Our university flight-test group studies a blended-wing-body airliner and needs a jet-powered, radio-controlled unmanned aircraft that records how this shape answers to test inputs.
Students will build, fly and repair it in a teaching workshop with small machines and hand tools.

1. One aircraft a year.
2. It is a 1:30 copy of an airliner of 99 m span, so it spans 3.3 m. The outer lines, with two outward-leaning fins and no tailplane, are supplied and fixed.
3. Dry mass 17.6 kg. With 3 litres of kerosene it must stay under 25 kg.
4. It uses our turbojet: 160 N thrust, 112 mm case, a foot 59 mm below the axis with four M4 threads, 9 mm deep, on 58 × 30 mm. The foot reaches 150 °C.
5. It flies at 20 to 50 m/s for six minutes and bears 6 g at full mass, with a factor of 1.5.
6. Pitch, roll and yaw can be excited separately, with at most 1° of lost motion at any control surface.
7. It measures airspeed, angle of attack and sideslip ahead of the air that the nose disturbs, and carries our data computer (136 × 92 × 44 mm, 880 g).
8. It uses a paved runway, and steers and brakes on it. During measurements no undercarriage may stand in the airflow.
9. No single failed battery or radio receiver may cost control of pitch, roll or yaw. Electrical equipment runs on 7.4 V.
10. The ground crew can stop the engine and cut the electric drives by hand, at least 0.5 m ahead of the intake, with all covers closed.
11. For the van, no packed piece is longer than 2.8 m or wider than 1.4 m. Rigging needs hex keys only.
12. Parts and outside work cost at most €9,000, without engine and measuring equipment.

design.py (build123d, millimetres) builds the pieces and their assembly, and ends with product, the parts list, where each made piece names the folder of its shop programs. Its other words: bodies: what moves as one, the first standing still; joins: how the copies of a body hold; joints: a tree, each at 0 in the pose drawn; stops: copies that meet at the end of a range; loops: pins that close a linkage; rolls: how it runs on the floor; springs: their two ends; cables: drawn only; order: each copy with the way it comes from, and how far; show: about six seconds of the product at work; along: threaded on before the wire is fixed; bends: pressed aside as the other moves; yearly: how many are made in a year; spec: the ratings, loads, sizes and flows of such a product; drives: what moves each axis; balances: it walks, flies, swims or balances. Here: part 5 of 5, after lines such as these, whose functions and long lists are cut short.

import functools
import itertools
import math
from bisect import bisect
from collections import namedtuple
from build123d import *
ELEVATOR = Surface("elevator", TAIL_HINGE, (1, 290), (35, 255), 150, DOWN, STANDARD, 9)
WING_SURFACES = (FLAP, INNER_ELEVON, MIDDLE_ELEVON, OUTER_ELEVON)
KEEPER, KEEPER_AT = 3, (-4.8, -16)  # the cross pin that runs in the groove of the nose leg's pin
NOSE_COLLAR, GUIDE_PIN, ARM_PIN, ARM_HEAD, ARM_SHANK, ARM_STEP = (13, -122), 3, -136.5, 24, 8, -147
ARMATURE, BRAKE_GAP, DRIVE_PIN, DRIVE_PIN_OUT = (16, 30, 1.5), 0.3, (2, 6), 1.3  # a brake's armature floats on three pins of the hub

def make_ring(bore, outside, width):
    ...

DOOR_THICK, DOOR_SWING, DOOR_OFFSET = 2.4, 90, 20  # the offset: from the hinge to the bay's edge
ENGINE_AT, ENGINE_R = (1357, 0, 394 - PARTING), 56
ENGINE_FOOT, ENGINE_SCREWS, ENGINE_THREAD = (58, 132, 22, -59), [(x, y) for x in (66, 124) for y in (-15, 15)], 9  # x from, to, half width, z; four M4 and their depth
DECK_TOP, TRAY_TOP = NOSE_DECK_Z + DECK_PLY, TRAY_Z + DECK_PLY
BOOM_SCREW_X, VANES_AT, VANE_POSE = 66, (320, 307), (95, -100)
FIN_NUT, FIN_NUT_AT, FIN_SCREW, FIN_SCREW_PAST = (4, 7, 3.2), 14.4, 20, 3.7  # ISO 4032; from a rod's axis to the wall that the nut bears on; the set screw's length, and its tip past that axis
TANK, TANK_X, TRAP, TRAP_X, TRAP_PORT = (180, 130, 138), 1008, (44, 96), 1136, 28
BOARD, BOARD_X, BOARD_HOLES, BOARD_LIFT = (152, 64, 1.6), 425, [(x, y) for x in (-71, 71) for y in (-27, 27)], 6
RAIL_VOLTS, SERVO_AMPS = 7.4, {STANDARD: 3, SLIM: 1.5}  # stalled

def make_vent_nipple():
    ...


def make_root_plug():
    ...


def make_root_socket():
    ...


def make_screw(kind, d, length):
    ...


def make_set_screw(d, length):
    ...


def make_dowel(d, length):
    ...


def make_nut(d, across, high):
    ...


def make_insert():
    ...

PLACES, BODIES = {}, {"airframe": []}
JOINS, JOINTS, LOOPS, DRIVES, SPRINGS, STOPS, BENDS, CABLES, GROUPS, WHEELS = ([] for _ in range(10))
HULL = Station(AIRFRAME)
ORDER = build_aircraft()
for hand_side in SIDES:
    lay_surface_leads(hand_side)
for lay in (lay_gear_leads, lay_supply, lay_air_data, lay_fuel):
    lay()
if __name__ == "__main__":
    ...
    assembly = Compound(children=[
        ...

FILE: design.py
        *[at * make_dowel(KEEPER, 24) for at in PLACES["Keeper pin"]],  # Keeper pin
        *[at * make_dowel(*DRIVE_PIN) for at in PLACES["Brake pin"]],  # Brake pin
        *[at * make_root_plug() for at in PLACES["Root plug"]],  # Root plug
        *[at * make_root_socket() for at in PLACES["Root socket"]],  # Root socket
        *[at * make_vent_nipple() for at in PLACES["Vent nipple"]],  # Vent nipple
        *[at * make_ring(3.2, 6, BOARD_LIFT) for at in PLACES["Board spacer"]],  # Board spacer
        *[at * make_ring(4.3, 12, 1) for at in PLACES["Engine washer"]],  # Engine washer
        *[at * make_dowel(2, 12) for at in PLACES["Fork pin"]],  # Fork pin
        *[at * make_dowel(GUIDE_PIN, ARM_HEAD) for at in PLACES["Arm pin"]],  # Arm pin
        *[at * make_screw("TAPPING", 2.2, 6.5) for at in PLACES["Small screw"]],  # Small screw
        *[at * make_screw("TAPPING", 2.2, 9.5) for at in PLACES["Unit screw"]],  # Unit screw
        *[at * make_screw("TAPPING", 2.9, 16) for at in PLACES["Board screw"]],  # Board screw
        *[at * make_screw("TAPPING", 2.9, 9.5) for at in PLACES["Cover front screw"]],  # Cover front screw
        *[at * make_screw("TAPPING", 2.9, 9.5) for at in PLACES["Cover rear screw"]],  # Cover rear screw
        *[at * make_screw("ISO4762", 3, 35) for at in PLACES["Plate bolt"]],  # Plate bolt
        *[at * make_screw("ISO4762", 4, 12) for at in PLACES["Deck screw"]],  # Deck screw
        *[at * make_screw("ISO7380", 3, 10) for at in PLACES["Bracket screw"]],  # Bracket screw
        *[at * make_screw("ISO4762", 4, 45) for at in PLACES["Engine screw"]],  # Engine screw
        *[at * make_screw("ISO7380", 5, 30) for at in PLACES["Axle"]],  # Axle
        *[at * make_set_screw(4, 4) for at in PLACES["Strut set screw"]],  # Strut set screw
        *[at * make_set_screw(4, 5) for at in PLACES["Trunnion set screw"]],  # Trunnion set screw
        *[at * make_set_screw(3, 4) for at in PLACES["Tiller set screw"]],  # Tiller set screw
        *[at * make_set_screw(4, 8) for at in PLACES["Boom set screw"]],  # Boom set screw
        *[at * make_set_screw(4, FIN_SCREW) for at in PLACES["Fin set screw"]],  # Fin set screw
        *[at * make_dowel(2, 6) for at in PLACES["Clevis pin"]],  # Clevis pin
        *[at * make_dowel(2, 10) for at in PLACES["Door pin"]],  # Door pin
        *[at * make_dowel(3, 14) for at in PLACES["Nose guide pin"]],  # Nose guide pin
        *[at * make_dowel(3, 18) for at in PLACES["Main guide pin"]],  # Main guide pin
        *[at * make_dowel(4, 24) for at in PLACES["Crank pin"]],  # Crank pin
        *[at * make_dowel(4, 32) for at in PLACES["Slider pin"]],  # Slider pin
        *[at * make_dowel(6, 32) for at in PLACES["Pivot pin"]],  # Pivot pin
        *[at * make_nut(3, 5.5, 2.4) for at in PLACES["Plate nut"]],  # Plate nut
        *[at * make_nut(*FIN_NUT) for at in PLACES["Fin nut"]],  # Fin nut
        *[at * make_screw("ISO4762", 4, 16) for at in PLACES["Wing screw"]],  # Wing screw
        *[at * make_ring(4.3, 9, 0.8) for at in PLACES["Deck washer"]],  # Deck washer
        *[at * make_insert() for at in PLACES["Insert"]],  # Insert
    ])

SURFACE_NAMES = [f"{hand} {surface.name}" for hand in ("right", "left") for surface in (ELEVATOR, *WING_SURFACES)]
GEARS = ("nose", "right", "left")
product = {
    "name": "VELA 2 jet-powered blended wing body flight demonstrator",
    "yearly": 1,
    "pieces": {
        "Lower shell": {"folder": "lower_shell", "material": "ABS", "finish": "white paint"},
        "Upper shell": {"folder": "upper_shell", "material": "ABS", "finish": "white paint"},
        "Nose cover": {"folder": "nose_cover", "material": "ABS", "finish": "white paint"},
        "Top hatch": {"folder": "top_hatch", "material": "ABS", "finish": "white paint"},
        "Nose cap": {"folder": "nose_cap", "material": "PA12", "finish": "white paint"},
        "Right upper wing skin": {"folder": "right_upper_wing_skin", "material": "ABS", "finish": "white paint"},
        "Right lower wing skin": {"folder": "right_lower_wing_skin", "material": "ABS", "finish": "white paint"},
        "Right inner fin skin": {"folder": "right_inner_fin_skin", "material": "ABS", "finish": "white paint"},
        "Right outer fin skin": {"folder": "right_outer_fin_skin", "material": "ABS", "finish": "white paint"},
        "Right droop nose": {"folder": "right_droop_nose", "material": "spruce", "finish": "white paint"},
        "Right elevator": {"folder": "right_elevator", "material": "PA12", "finish": "white paint"},
        "Right flap": {"folder": "right_flap", "material": "PA12", "finish": "white paint"},
        "Right inner elevon": {"folder": "right_inner_elevon", "material": "PA12", "finish": "white paint"},
        "Right middle elevon": {"folder": "right_middle_elevon", "material": "PA12", "finish": "white paint"},
        "Right outer elevon": {"folder": "right_outer_elevon", "material": "PA12", "finish": "white paint"},
        "Right rudder": {"folder": "right_rudder", "material": "PA12", "finish": "white paint"},
        "Right fin foot": {"folder": "right_fin_foot", "material": "PA12", "finish": "white paint"},
        "Right tail piece": {"folder": "right_tail_piece", "material": "PA12", "finish": "white paint"},
        "Right fin socket": {"folder": "right_fin_socket", "material": "PA12", "finish": "grey plastic"},
        "Right main door": {"folder": "right_main_door", "material": "PA12", "finish": "#1c1f24 plastic"},
        "Right door carrier": {"folder": "right_door_carrier", "material": "PA12", "finish": "grey plastic"},
        "Left upper wing skin": {"folder": "left_upper_wing_skin", "material": "ABS", "finish": "white paint"},
        "Left lower wing skin": {"folder": "left_lower_wing_skin", "material": "ABS", "finish": "white paint"},
        "Left inner fin skin": {"folder": "left_inner_fin_skin", "material": "ABS", "finish": "white paint"},
        "Left outer fin skin": {"folder": "left_outer_fin_skin", "material": "ABS", "finish": "white paint"},
        "Left droop nose": {"folder": "left_droop_nose", "material": "spruce", "finish": "white paint"},
        "Left elevator": {"folder": "left_elevator", "material": "PA12", "finish": "white paint"},
        "Left flap": {"folder": "left_flap", "material": "PA12", "finish": "white paint"},
        "Left inner elevon": {"folder": "left_inner_elevon", "material": "PA12", "finish": "white paint"},
        "Left middle elevon": {"folder": "left_middle_elevon", "material": "PA12", "finish": "white paint"},
        "Left outer elevon": {"folder": "left_outer_elevon", "material": "PA12", "finish": "white paint"},
        "Left rudder": {"folder": "left_rudder", "material": "PA12", "finish": "white paint"},
        "Left fin foot": {"folder": "left_fin_foot", "material": "PA12", "finish": "white paint"},
        "Left tail piece": {"folder": "left_tail_piece", "material": "PA12", "finish": "white paint"},
        "Left fin socket": {"folder": "left_fin_socket", "material": "PA12", "finish": "grey plastic"},
        "Left main door": {"folder": "left_main_door", "material": "PA12", "finish": "#1c1f24 plastic"},
        "Left door carrier": {"folder": "left_door_carrier", "material": "PA12", "finish": "grey plastic"},
        "Fin nose": {"folder": "fin_nose", "material": "spruce", "finish": "white paint"},
        "Nose front door": {"folder": "nose_front_door", "material": "PA12", "finish": "#1c1f24 plastic"},
        "Nose door": {"folder": "nose_door", "material": "PA12", "finish": "#1c1f24 plastic"},
        "Nose door carrier": {"folder": "nose_door_carrier", "material": "PA12", "finish": "grey plastic"},
        "Hinge barrel 1": {"folder": "hinge_barrel_1", "material": "PA12", "finish": "black plastic"},
        "Hinge barrel 2": {"folder": "hinge_barrel_2", "material": "PA12", "finish": "black plastic"},
        "Hinge barrel 3": {"folder": "hinge_barrel_3", "material": "PA12", "finish": "black plastic"},
        "Hinge barrel 4": {"folder": "hinge_barrel_4", "material": "PA12", "finish": "black plastic"},
        "Door link": {"folder": "door_link", "material": "PA12", "finish": "#d8d8d0 plastic"},
        "Rod fairing": {"folder": "rod_fairing", "material": "PA12", "finish": "white paint"},
        "Steering bracket": {"folder": "steering_bracket", "material": "PA12", "finish": "grey plastic"},
        "Cover block": {"folder": "cover_block", "material": "PA12", "finish": "grey plastic"},
        "Cover end block": {"folder": "cover_end_block", "material": "PA12", "finish": "grey plastic"},
        "Hatch catch": {"folder": "hatch_catch", "material": "PA12", "finish": "grey plastic"},
        "Engine saddle": {"folder": "engine_saddle", "material": "PA12", "finish": "black paint"},
        "Switch well": {"folder": "switch_well", "material": "PA12", "finish": "white paint"},
        "Right pin socket": {"folder": "right_pin_socket", "material": "PA12", "finish": "grey plastic"},
        "Left pin socket": {"folder": "left_pin_socket", "material": "PA12", "finish": "grey plastic"},
        "Vane hub": {"folder": "vane_hub", "material": "PA12", "finish": "#9a9c9e paint"},
        "Vane": {"folder": "vane", "material": "PA12", "finish": "black plastic"},
        "Nose frame": {"folder": "nose_frame", "material": "plywood", "finish": "plywood"},
        "Cover frame": {"folder": "cover_frame", "material": "plywood", "finish": "plywood"},
        "Middle frame": {"folder": "middle_frame", "material": "plywood", "finish": "plywood"},
        "Hatch frame": {"folder": "hatch_frame", "material": "plywood", "finish": "plywood"},
        "Spar frame": {"folder": "spar_frame", "material": "plywood", "finish": "plywood"},
        "Engine frame": {"folder": "engine_frame", "material": "plywood", "finish": "plywood"},
        "Rear frame": {"folder": "rear_frame", "material": "plywood", "finish": "plywood"},
        "Keel rib": {"folder": "keel_rib", "material": "plywood", "finish": "plywood"},
        "Gear rib": {"folder": "gear_rib", "material": "plywood", "finish": "plywood"},
        "Gear beam": {"folder": "gear_beam", "material": "plywood", "finish": "plywood"},
        "Gear deck": {"folder": "gear_deck", "material": "plywood", "finish": "plywood"},
        "Nose deck": {"folder": "nose_deck", "material": "plywood", "finish": "plywood"},
        "Tray": {"folder": "tray", "material": "plywood", "finish": "plywood"},
        "Engine bed": {"folder": "engine_bed", "material": "plywood", "finish": "plywood"},
        "Hatch tongue": {"folder": "hatch_tongue", "material": "plywood", "finish": "plywood"},
        "Wing root rib": {"folder": "wing_root_rib", "material": "plywood", "finish": "plywood"},
        "Wing main spar": {"folder": "wing_main_spar", "material": "plywood", "finish": "plywood"},
        "Deck beam": {"folder": "deck_beam", "material": "plywood", "finish": "plywood"},
        "Sleeve cap": {"folder": "sleeve_cap", "material": "plywood", "finish": "plywood"},
        "Guide pad": {"folder": "guide_pad", "material": "plywood", "finish": "plywood"},
        "Wing stringer 1": {"folder": "wing_stringer_1", "material": "plywood", "finish": "plywood"},
        "Wing stringer 2": {"folder": "wing_stringer_2", "material": "plywood", "finish": "plywood"},
        "Wing stringer 3": {"folder": "wing_stringer_3", "material": "plywood", "finish": "plywood"},
        "Wing stringer 4": {"folder": "wing_stringer_4", "material": "plywood", "finish": "plywood"},
        "Hatch spine": {"folder": "hatch_spine", "material": "plywood", "finish": "plywood"},
        "Hatch latch beam": {"folder": "hatch_latch_beam", "material": "plywood", "finish": "plywood"},
        "Hatch side beam": {"folder": "hatch_side_beam", "material": "plywood", "finish": "plywood"},
        "Hatch cross beam 1": {"folder": "hatch_cross_beam_1", "material": "plywood", "finish": "plywood"},
        "Hatch cross beam 2": {"folder": "hatch_cross_beam_2", "material": "plywood", "finish": "plywood"},
        "Body root rib": {"folder": "body_root_rib", "material": "plywood", "finish": "#3a3c3c paint"},
        "Wing rib 1": {"folder": "wing_rib_1", "material": "plywood", "finish": "plywood"},
        "Wing rib 2": {"folder": "wing_rib_2", "material": "plywood", "finish": "plywood"},
        "Wing rib 3": {"folder": "wing_rib_3", "material": "plywood", "finish": "plywood"},
        "Wing rib 4": {"folder": "wing_rib_4", "material": "plywood", "finish": "white paint"},
        "Wing rib 5": {"folder": "wing_rib_5", "material": "plywood", "finish": "plywood"},
        "Wing rib 6": {"folder": "wing_rib_6", "material": "plywood", "finish": "plywood"},
        "Wing tip rib": {"folder": "wing_tip_rib", "material": "plywood", "finish": "white paint"},
        "Wing rear spar": {"folder": "wing_rear_spar", "material": "plywood", "finish": "white paint"},
        "Right elevator servo cover": {"folder": "right_elevator_servo_cover", "material": "PA12", "finish": "white paint"},
        "Right elevator servo frame": {"folder": "right_elevator_servo_frame", "material": "PA12", "finish": "grey plastic"},
        "Right flap servo cover": {"folder": "right_flap_servo_cover", "material": "PA12", "finish": "white paint"},
        "Right flap servo frame": {"folder": "right_flap_servo_frame", "material": "PA12", "finish": "grey plastic"},
        "Right inner elevon servo cover": {"folder": "right_inner_elevon_servo_cover", "material": "PA12", "finish": "white paint"},
        "Right inner elevon servo frame": {"folder": "right_inner_elevon_servo_frame", "material": "PA12", "finish": "grey plastic"},
        "Right middle elevon servo cover": {"folder": "right_middle_elevon_servo_cover", "material": "PA12", "finish": "white paint"},
        "Right middle elevon servo frame": {"folder": "right_middle_elevon_servo_frame", "material": "PA12", "finish": "grey plastic"},
        "Right outer elevon servo cover": {"folder": "right_outer_elevon_servo_cover", "material": "PA12", "finish": "white paint"},
        "Right outer elevon servo frame": {"folder": "right_outer_elevon_servo_frame", "material": "PA12", "finish": "grey plastic"},
        "Right rudder servo cover": {"folder": "right_rudder_servo_cover", "material": "PA12", "finish": "white paint"},
        "Right rudder servo frame": {"folder": "right_rudder_servo_frame", "material": "PA12", "finish": "grey plastic"},
        "Left elevator servo cover": {"folder": "left_elevator_servo_cover", "material": "PA12", "finish": "white paint"},
        "Left elevator servo frame": {"folder": "left_elevator_servo_frame", "material": "PA12", "finish": "grey plastic"},
        "Left flap servo cover": {"folder": "left_flap_servo_cover", "material": "PA12", "finish": "white paint"},
        "Left flap servo frame": {"folder": "left_flap_servo_frame", "material": "PA12", "finish": "grey plastic"},
        "Left inner elevon servo cover": {"folder": "left_inner_elevon_servo_cover", "material": "PA12", "finish": "white paint"},
        "Left inner elevon servo frame": {"folder": "left_inner_elevon_servo_frame", "material": "PA12", "finish": "grey plastic"},
        "Left middle elevon servo cover": {"folder": "left_middle_elevon_servo_cover", "material": "PA12", "finish": "white paint"},
        "Left middle elevon servo frame": {"folder": "left_middle_elevon_servo_frame", "material": "PA12", "finish": "grey plastic"},
        "Left outer elevon servo cover": {"folder": "left_outer_elevon_servo_cover", "material": "PA12", "finish": "white paint"},
        "Left outer elevon servo frame": {"folder": "left_outer_elevon_servo_frame", "material": "PA12", "finish": "grey plastic"},
        "Left rudder servo cover": {"folder": "left_rudder_servo_cover", "material": "PA12", "finish": "white paint"},
        "Left rudder servo frame": {"folder": "left_rudder_servo_frame", "material": "PA12", "finish": "grey plastic"},
        "Fin root rib": {"folder": "fin_root_rib", "material": "plywood", "finish": "plywood"},
        "Fin rod rib": {"folder": "fin_rod_rib", "material": "plywood", "finish": "plywood"},
        "Fin upper rib": {"folder": "fin_upper_rib", "material": "plywood", "finish": "plywood"},
        "Fin tip rib": {"folder": "fin_tip_rib", "material": "plywood", "finish": "white paint"},
        "Fin shelf": {"folder": "fin_shelf", "material": "plywood", "finish": "white paint"},
        "Fin spar": {"folder": "fin_spar", "material": "plywood", "finish": "white paint"},
        "Nose door strip": {"folder": "nose_door_strip", "material": "plywood", "finish": "plywood"},
        "Main door strip": {"folder": "main_door_strip", "material": "plywood", "finish": "plywood"},
        "Hinge tongue 1": {"folder": "hinge_tongue_1", "material": "phenolic laminate", "finish": "#40302a plastic"},
        "Hinge tongue 2": {"folder": "hinge_tongue_2", "material": "phenolic laminate", "finish": "#40302a plastic"},
        "Hinge tongue 3": {"folder": "hinge_tongue_3", "material": "phenolic laminate", "finish": "#40302a plastic"},
        "Hinge tongue 4": {"folder": "hinge_tongue_4", "material": "phenolic laminate", "finish": "#40302a plastic"},
        "Hinge tongue 5": {"folder": "hinge_tongue_5", "material": "phenolic laminate", "finish": "#40302a plastic"},
        "Hinge tongue 6": {"folder": "hinge_tongue_6", "material": "phenolic laminate", "finish": "#40302a plastic"},
        "Hinge tongue 7": {"folder": "hinge_tongue_7", "material": "phenolic laminate", "finish": "#40302a plastic"},
        "Hinge tongue 8": {"folder": "hinge_tongue_8", "material": "phenolic laminate", "finish": "#40302a plastic"},
        "Hinge tongue 9": {"folder": "hinge_tongue_9", "material": "phenolic laminate", "finish": "#40302a plastic"},
        "Door hinge": {"folder": "door_hinge", "material": "aluminium 7075-T6", "finish": "#cfc8b0 paint"},
        "Engine post": {"folder": "engine_post", "material": "aluminium 6061-T6", "finish": "aluminium"},
        "Wing pin": {"folder": "wing_pin", "material": "aluminium 7075-T6", "finish": "aluminium"},
        "Body sleeve": {"folder": "body_sleeve", "material": "phenolic laminate", "finish": "#5a3a22 plastic"},
        "Wing sleeve": {"folder": "wing_sleeve", "material": "phenolic laminate", "finish": "#5a3a22 plastic"},
        "Front screw guide": {"folder": "front_screw_guide", "material": "phenolic laminate", "finish": "#5a3a22 plastic"},
        "Rear screw guide": {"folder": "rear_screw_guide", "material": "phenolic laminate", "finish": "#5a3a22 plastic"},
        "Fin rod": {"folder": "fin_rod", "material": "aluminium 7075-T6", "finish": "aluminium"},
        "Wing hinge wire": {"folder": "wing_hinge_wire", "material": "stainless steel 304", "finish": "stainless steel"},
        "Fin hinge wire": {"folder": "fin_hinge_wire", "material": "stainless steel 304", "finish": "stainless steel"},
        "Elevator hinge wire": {"folder": "elevator_hinge_wire", "material": "stainless steel 304", "finish": "stainless steel"},
        "Boom": {"folder": "boom", "material": "aluminium 7075-T6", "finish": "white paint"},
        "Probe tube": {"folder": "probe_tube", "material": "stainless steel 304", "finish": "stainless steel"},
        "Probe tip": {"folder": "probe_tip", "material": "brass C360", "finish": "brass"},
        "Retract bed": {"folder": "retract_bed", "material": "aluminium 6061-T6", "finish": "aluminium"},
        "Retract plate": {"folder": "retract_plate", "material": "aluminium 7075-T6", "finish": "aluminium"},
        "Pivot bush": {"folder": "pivot_bush", "material": "phosphor bronze", "finish": "bronze"},
        "Trunnion": {"folder": "trunnion", "material": "aluminium 7075-T6", "finish": "aluminium"},
        "Slider": {"folder": "slider", "material": "brass C360", "finish": "brass"},
        "Lock link": {"folder": "lock_link", "material": "stainless steel 304", "finish": "stainless steel"},
        "Tiller": {"folder": "tiller", "material": "aluminium 6061-T6", "finish": "aluminium"},
        "Nose fork": {"folder": "nose_fork", "material": "aluminium 7075-T6", "finish": "aluminium"},
        "Main arm": {"folder": "main_arm", "material": "aluminium 7075-T6", "finish": "aluminium"},
        "Power board": {"folder": "power_board", "material": "FR4", "finish": "green plastic"},
        "Wheel hub": {"folder": "wheel_hub", "material": "aluminium 6061-T6", "finish": "aluminium"},
        "Wheel spacer": {"folder": "wheel_spacer", "material": "stainless steel 420", "finish": "stainless steel"},
        "Nose leg pin": {"folder": "nose_leg_pin", "material": "alloy steel 42CrMo4", "finish": "blackened steel"},
        "Nose strut": {"folder": "nose_strut", "material": "aluminium 7075-T6", "finish": "aluminium"},
        "Nose piston": {"folder": "nose_piston", "material": "stainless steel 420", "finish": "stainless steel"},
        "Nose spring": {"folder": "nose_spring", "material": "spring steel", "finish": "steel"},
        "Main leg pin": {"folder": "main_leg_pin", "material": "alloy steel 42CrMo4", "finish": "blackened steel"},
        "Main strut": {"folder": "main_strut", "material": "aluminium 7075-T6", "finish": "aluminium"},
        "Main piston": {"folder": "main_piston", "material": "stainless steel 420", "finish": "stainless steel"},
        "Main spring": {"folder": "main_spring", "material": "spring steel", "finish": "steel"},
        "Inner spring": {"folder": "inner_spring", "material": "spring steel", "finish": "steel"},

        "Engine case": {"bought": "turbojet 160 N, 125000 rpm, with starter motor 7.4 V 100 W", "finish": "#a9a6b0 paint", "material": "stainless steel", "grams": 950, "threads": [{"male": False, "d": 4, "pitch": 0.7, "from": [x, y, ENGINE_FOOT[3]], "to": [x, y, ENGINE_FOOT[3] + ENGINE_THREAD]} for x, y in ENGINE_SCREWS]},
        "Engine front cover": {"bought": "turbojet 160 N, 125000 rpm, with starter motor 7.4 V 100 W", "finish": "aluminium", "material": "aluminium", "grams": 230},
        "Engine starter": {"bought": "turbojet 160 N, 125000 rpm, with starter motor 7.4 V 100 W", "finish": "#20242c paint", "material": "aluminium", "grams": 90},
        "Engine rotor": {"bought": "turbojet 160 N, 125000 rpm, with starter motor 7.4 V 100 W", "finish": "steel", "material": "steel", "grams": 260},
        "Standard servo": {"bought": "digital standard servo 7.4 V 2.4 N m", "finish": "black plastic", "grams": 62},
        "Standard servo arm": {"bought": "digital standard servo 7.4 V 2.4 N m", "finish": "#b02a22 paint", "material": "aluminium", "grams": 3},
        "Wing servo": {"bought": "digital wing servo 7.4 V 0.9 N m", "finish": "black plastic", "grams": 25},
        "Wing servo arm": {"bought": "digital wing servo 7.4 V 0.9 N m", "finish": "#b02a22 paint", "material": "aluminium", "grams": 3},
        "Tip servo": {"bought": "digital wing servo 7.4 V 0.9 N m with short arm", "finish": "black plastic", "grams": 25},
        "Tip servo arm": {"bought": "digital wing servo 7.4 V 0.9 N m with short arm", "finish": "#b02a22 paint", "material": "aluminium", "grams": 3},
        "Door servo": {"bought": "digital wing servo 7.4 V 0.9 N m with long arm", "finish": "black plastic", "grams": 25},
        "Door servo arm": {"bought": "digital wing servo 7.4 V 0.9 N m with long arm", "finish": "#b02a22 paint", "material": "aluminium", "grams": 3},
        "Retract actuator": {"bought": "linear actuator 7.4 V 300 N 45 mm, gearmotor with self-locking lead screw", "finish": "black paint", "material": "aluminium", "grams": 52, "threads": [{"male": True, "d": 10, "pitch": 1, "from": [0, 0, 0], "to": [0, 0, -8]}]},
        "Retract actuator rod": {"bought": "linear actuator 7.4 V 300 N 45 mm, gearmotor with self-locking lead screw", "finish": "steel", "material": "steel", "grams": 9, "threads": [{"male": True, "d": 4, "pitch": 0.7, "from": [0, 0, 0], "to": [0, 0, -6.5]}]},
        "Pushrod": {"bought": "M3 pushrod with two clevises, 50 mm", "finish": "blackened steel", "material": "steel", "grams": 5},
        "Steering link": {"bought": "M3 link with two clevises, 23 mm", "finish": "blackened steel", "material": "steel", "grams": 3},
        "Tyre": {"bought": "model aircraft tyre 76 x 24", "finish": "black rubber", "material": "rubber", "grams": 48},
        "Wheel bearing outer": {"bought": "flanged ball bearing F695-2Z 5 x 13 x 4", "finish": "steel", "material": "steel", "grams": 2},
        "Wheel bearing inner": {"bought": "flanged ball bearing F695-2Z 5 x 13 x 4", "finish": "steel", "material": "steel", "grams": 1},
        "Brake magnet": {"bought": "electromagnetic wheel brake 7.4 V 3 W 0.7 N m", "finish": "blackened steel", "material": "steel", "grams": 26},
        "Brake disc": {"bought": "floating brake armature 30 x 1.5 for three drive pins", "finish": "steel", "material": "steel", "grams": 6},
        "Axle shim": {"bought": "shim ring 5 x 7 x 0.5", "finish": "steel", "material": "steel"},
        "Vane sensor": {"bought": "Hall angle sensor 5 V, ball bearings, 3 mm shaft", "finish": "#8c8e90 paint", "material": "aluminium", "grams": 5},
        "Vane shaft": {"bought": "Hall angle sensor 5 V, ball bearings, 3 mm shaft", "finish": "steel", "material": "steel", "grams": 1},
        "Hatch latch": {"bought": "spring hatch latch 8 mm", "finish": "grey plastic", "grams": 4},
        "Hatch latch bolt": {"bought": "spring hatch latch 8 mm", "finish": "steel", "material": "steel", "grams": 2},
        "Battery": {"bought": "lithium polymer battery 2S 7.4 V 5 Ah, hard case, with protection and thermistor", "finish": "#27408b plastic", "grams": 300},
        "Logging computer": {"bought": "flight data computer 7.4 V 8 W", "finish": "aluminium", "grams": 880},
        "Telemetry modem": {"bought": "telemetry modem 7.4 V 2 W", "finish": "grey plastic", "grams": 60},
        "Gear sequencer": {"bought": "gear, door and brake controller 7.4 V with 10 A fuse", "finish": "black plastic", "grams": 40},
        "Main switch": {"bought": "two-pole battery switch 2 x 30 A", "finish": "black plastic", "grams": 25},
        "Inertial unit": {"bought": "inertial measurement unit 5 V", "finish": "#d9731a plastic", "grams": 50},
        "Engine controller": {"bought": "turbine control unit 7.4 V 15 A", "finish": "black plastic", "grams": 60},
        "Fuel pump": {"bought": "kerosene gear pump 7.4 V 15 W", "finish": "#3050a0 paint", "grams": 110},
        "Fuel filter": {"bought": "kerosene filter, 4 mm hose", "finish": "aluminium", "grams": 14},
        "Hand valve": {"bought": "ball valve, 4 mm hose", "finish": "black plastic", "grams": 16},
        "Solenoid valve": {"bought": "kerosene solenoid valve 7.4 V 2 W", "finish": "brass", "grams": 28},
        "Fill valve": {"bought": "self-closing quick-fill valve, 4 mm hose", "finish": "aluminium", "grams": 16},
        "Air data unit": {"bought": "air data unit 5 V, two pressure sensors and two vane inputs", "finish": "aluminium", "grams": 90},
        "Vane weight": {"bought": "brass balance weight 8 x 8", "finish": "black paint", "material": "brass"},
        "Probe stopper": {"bought": "two-hole silicone stopper 6 x 6", "finish": "white rubber", "material": "silicone"},
        "Grommet": {"bought": "NBR grommet for 4 mm hose", "finish": "black rubber", "material": "rubber"},
        "Rudder plug": {"bought": "keyed round connector, 3 pins 3 A, plug", "finish": "black plastic", "grams": 2},
        "Rudder socket": {"bought": "keyed round connector, 3 pins 3 A, socket", "finish": "black plastic", "grams": 2},
        "Receiver": {"bought": "radio control receiver, 10 channels, 7.4 V, with diversity link", "finish": "black plastic", "grams": 28},
        "Satellite receiver": {"bought": "satellite receiver with patch antenna 5 V", "finish": "black plastic", "grams": 35},
        "Fuel tank": {"bought": "kerosene tank 3 l with stopper, vent and weighted pickup", "finish": "#ece6d0 plastic", "material": "HDPE", "grams": 190},
        "Air trap": {"bought": "air trap 150 ml with felt pickup", "finish": "#ece6d0 plastic", "material": "HDPE", "grams": 55},
        "Battery strap": {"bought": "hook-and-loop strap 20 mm", "finish": "black fabric", "material": "fabric", "grams": 5},
        "Tank strap": {"bought": "hook-and-loop strap 20 mm", "finish": "black fabric", "material": "fabric", "grams": 11},
        "Trap strap": {"bought": "hook-and-loop strap 20 mm", "finish": "black fabric", "material": "fabric", "grams": 4},
        "Heat shield": {"bought": "self-adhesive foil-faced ceramic felt 1 mm", "finish": "aluminium", "material": "felt", "grams": 8},
        "Wing joiner": {"bought": "roll-wrapped carbon tube 25 x 21, 1393 long", "finish": "black plastic", "material": "carbon fibre", "grams": 312},
        "Saddle liner": {"bought": "self-adhesive foil-faced ceramic felt 2 mm", "finish": "black fabric", "material": "felt", "grams": 6},
        "Engine insulator": {"bought": "mica shoulder washer M4, 12 x 3", "finish": "grey", "material": "mica", "grams": 1},
        "Right upper spar cap": {"bought": "pultruded carbon strip 15 x 2, 1145 long", "finish": "black plastic", "material": "carbon fibre", "grams": 53},
        "Right lower spar cap": {"bought": "pultruded carbon strip 15 x 2, 1145 long", "finish": "black plastic", "material": "carbon fibre", "grams": 53},
        "Right wing seam tape": {"bought": "woven glass tape, laid up in epoxy, 940 long", "finish": "#d8dcc0 plastic", "material": "glass fibre", "grams": 12},
        "Right body seam tape": {"bought": "woven glass tape, laid up in epoxy, 260 long", "finish": "#d8dcc0 plastic", "material": "glass fibre", "grams": 5},
        "Left upper spar cap": {"bought": "pultruded carbon strip 15 x 2, 1145 long", "finish": "black plastic", "material": "carbon fibre", "grams": 53},
        "Left lower spar cap": {"bought": "pultruded carbon strip 15 x 2, 1145 long", "finish": "black plastic", "material": "carbon fibre", "grams": 53},
        "Left wing seam tape": {"bought": "woven glass tape, laid up in epoxy, 940 long", "finish": "#d8dcc0 plastic", "material": "glass fibre", "grams": 12},
        "Left body seam tape": {"bought": "woven glass tape, laid up in epoxy, 260 long", "finish": "#d8dcc0 plastic", "material": "glass fibre", "grams": 5},
        "Hinge bush": {"bought": "bronze bush 2 x 3 x 2", "finish": "brass", "material": "phosphor bronze"},
        "Servo plug": {"bought": "keyed servo plug, 3 pins 3 A", "finish": "black plastic", "grams": 0.5},
        "Upper leg bush": {"bought": "PTFE-lined bush ISO 3547 14 x 16 x 25", "finish": "brass", "material": "phosphor bronze"},
        "Lower leg bush": {"bought": "PTFE-lined bush ISO 3547 14 x 16 x 10", "finish": "brass", "material": "phosphor bronze"},
        "Steering bush": {"bought": "PTFE-lined bush ISO 3547 8 x 10 x 8", "finish": "brass", "material": "phosphor bronze"},
        "Thrust bush": {"bought": "PTFE-lined flanged bush ISO 3547 8 x 10 x 7.5", "finish": "brass", "material": "phosphor bronze"},
        "Leg buffer": {"bought": "polyurethane buffer ring 13.5 x 18 x 7, 90 Shore A", "finish": "black rubber", "material": "rubber"},
        "Keeper pin": {"bought": "coiled spring pin 3 x 24", "finish": "blackened steel", "material": "spring steel"},
        "Brake pin": {"bought": "coiled spring pin 2 x 6", "finish": "blackened steel", "material": "spring steel"},
        "Root plug": {"bought": "keyed wing connector, 12 pins 5 A, plug", "finish": "green plastic", "grams": 5},
        "Root socket": {"bought": "keyed wing connector, 12 pins 5 A, socket", "finish": "green plastic", "grams": 5},
        "Vent nipple": {"bought": "flanged vent nipple for 5 mm hose", "finish": "aluminium", "material": "aluminium", "grams": 2},
        "Board spacer": {"bought": "nylon spacer 3.2 x 6 x 6", "finish": "white plastic", "material": "PA6"},
        "Engine washer": {"bought": "large washer 4.3 x 12 x 1", "finish": "zinc steel", "material": "steel"},
        "Fork pin": {"bought": "coiled spring pin 2 x 12", "finish": "blackened steel", "material": "spring steel"},
        "Arm pin": {"bought": "coiled spring pin 3 x 24", "finish": "blackened steel", "material": "spring steel"},
        "Small screw": {"bought": "TAPPING 2.2x6.5"},
        "Unit screw": {"bought": "TAPPING 2.2x9.5"},
        "Board screw": {"bought": "TAPPING 2.9x16"},
        "Cover front screw": {"bought": "TAPPING 2.9x9.5", "finish": "blackened steel"},
        "Cover rear screw": {"bought": "TAPPING 2.9x9.5", "finish": "white paint"},
        "Plate bolt": {"bought": "ISO4762 M3x35"},
        "Deck screw": {"bought": "ISO4762 M4x12"},
        "Bracket screw": {"bought": "ISO7380 M3x10"},
        "Engine screw": {"bought": "ISO4762 M4x45", "finish": "stainless steel", "material": "stainless steel 304"},
        "Axle": {"bought": "ISO7380 M5x30", "finish": "zinc steel"},
        "Strut set screw": {"bought": "ISO4026 M4x4"},
        "Trunnion set screw": {"bought": "ISO4026 M4x5"},
        "Tiller set screw": {"bought": "ISO4026 M3x4"},
        "Boom set screw": {"bought": "ISO4026 M4x8"},
        "Fin set screw": {"bought": "ISO4026 M4x20"},
        "Clevis pin": {"bought": "ISO2338 2x6"},
        "Door pin": {"bought": "ISO2338 2x10"},
        "Nose guide pin": {"bought": "ISO2338 3x14"},
        "Main guide pin": {"bought": "ISO2338 3x18"},
        "Crank pin": {"bought": "ISO2338 4x24"},
        "Slider pin": {"bought": "hardened dowel pin ISO 8734 A, 4 x 32", "finish": "steel", "material": "steel"},
        "Pivot pin": {"bought": "ISO2338 6x32"},
        "Plate nut": {"bought": "ISO4032 M3"},
        "Fin nut": {"bought": "ISO4032 M4"},
        "Wing screw": {"bought": "ISO4762 M4x16"},
        "Deck washer": {"bought": "ISO7089 M4"},
        "Insert": {"bought": "INSERT M4x6"},
    },
    "bodies": BODIES, "joins": JOINS, "joints": JOINTS, "loops": LOOPS, "stops": STOPS, "springs": SPRINGS, "bends": BENDS, "drives": DRIVES, "order": ORDER,
    # Control rail, 7.4 V, 26 A with every servo stalled, about 5 A in flight: the two inner packs, each through a 30 A switch pole, an XT60 plug and three diodes, and either
    #   of them alone, feed two buses fused at 20 A. Each outlet is a keyed JST XH socket behind a resettable fuse (3 A for a standard servo, 2 A for the others), so that a
    #   short costs one surface. The servos have their own drivers and potentiometers (3 A standard, 1.5 A slim) and are reached through the root plug or the rudder plug.
    #   Each receiver (ten-core loom) has a fuse of its own ahead of the buses, and a link that gives it the other's frames when it loses the signal.
    #   Right bus and receiver, 12 A: right elevator, rudder, inner and outer elevon; left flap and middle elevon; the signals of gear sequencer and engine controller.
    #   Left bus and receiver, 13.5 A: the other six surfaces; steering servo; command tap of the logging computer. Either keeps pitch, roll and yaw.
    # Engine rail, 7.4 V, 15 A: the right outer pack, through the front switch, feeds the engine controller: fuel pump (2 A), solenoid valve (0.3 A), and one loom
    #   for starter, igniter, rotor speed and exhaust temperature.
    # Service rail, 7.4 V, 10 A: the left outer pack, through the rear switch, feeds the gear sequencer: three retract actuators (bridge, 2 A, stops on rising current),
    #   then three door servos, or two wheel brakes (0.4 A); and the logging computer (1.5 A): modem, and at 5 V inertial unit, satellite receiver, air data unit and vanes.
    # Stop: the two switches cut every drive; on command, fault or lost signal the engine controller stops the pump and shuts the solenoid valve;
    #   the hand valve stops the engine on the ground. Switches and valve stand in the open well in the right flank, 700 ahead of the intake.
    "cables": CABLES,
    "rolls": {"along": [-1, 0, 0], "wheels": WHEELS},
    "balances": True,  # it flies
    "show": [
        {"move": {"turbine": 720, "steering": 25, "right rudder": 22, "left rudder": -22, "alpha vane": -VANE_POSE[0], "beta vane": -VANE_POSE[1]}, "seconds": 1},
        {"move": {"turbine": 2160, "roll": 500, "steering": 0, "right rudder": 0, "left rudder": 0, **{name: -22 for name in SURFACE_NAMES}}, "seconds": 1.2},
        {"move": {"turbine": 3600, **{f"{gear} retract": 90 for gear in GEARS}, **{name: 0 for name in SURFACE_NAMES}}, "seconds": 1.4},
        {"move": {"turbine": 4680, **{f"{gear} door": DOOR_SWING for gear in GEARS}, **{name: 22 if "left" in name else -22 for name in SURFACE_NAMES}}, "seconds": 0.9},
        {"move": {"turbine": 5760, **{f"{gear} door": 0 for gear in GEARS}, **{name: -22 if "left" in name else 22 for name in SURFACE_NAMES}}, "seconds": 0.9},
        {"move": {"turbine": 6480, **{f"{gear} retract": 0 for gear in GEARS}, **{name: 0 for name in SURFACE_NAMES}}, "seconds": 1.2}],
    "spec": {"grams": 17600,
             "volts": RAIL_VOLTS, "hot": {"Engine case-1": 150},  # where it stands on its posts
             "loads": [{"on": "Engine case-1", "newtons": 160, "way": [-1, 0, 0], "at": HULL.point(ENGINE_AT)}],
             "flows": [{"of": "kerosene", "bar": 0.1, "bore": 3,  # through the air trap; the rest of the line is hose and bought valves
                        **{port: HULL.point((TRAP_X, way * TRAP_PORT, TRAY_TOP + TRAP[0] + 6)) for port, way in (("in", -1), ("out", 1))}}]},
}
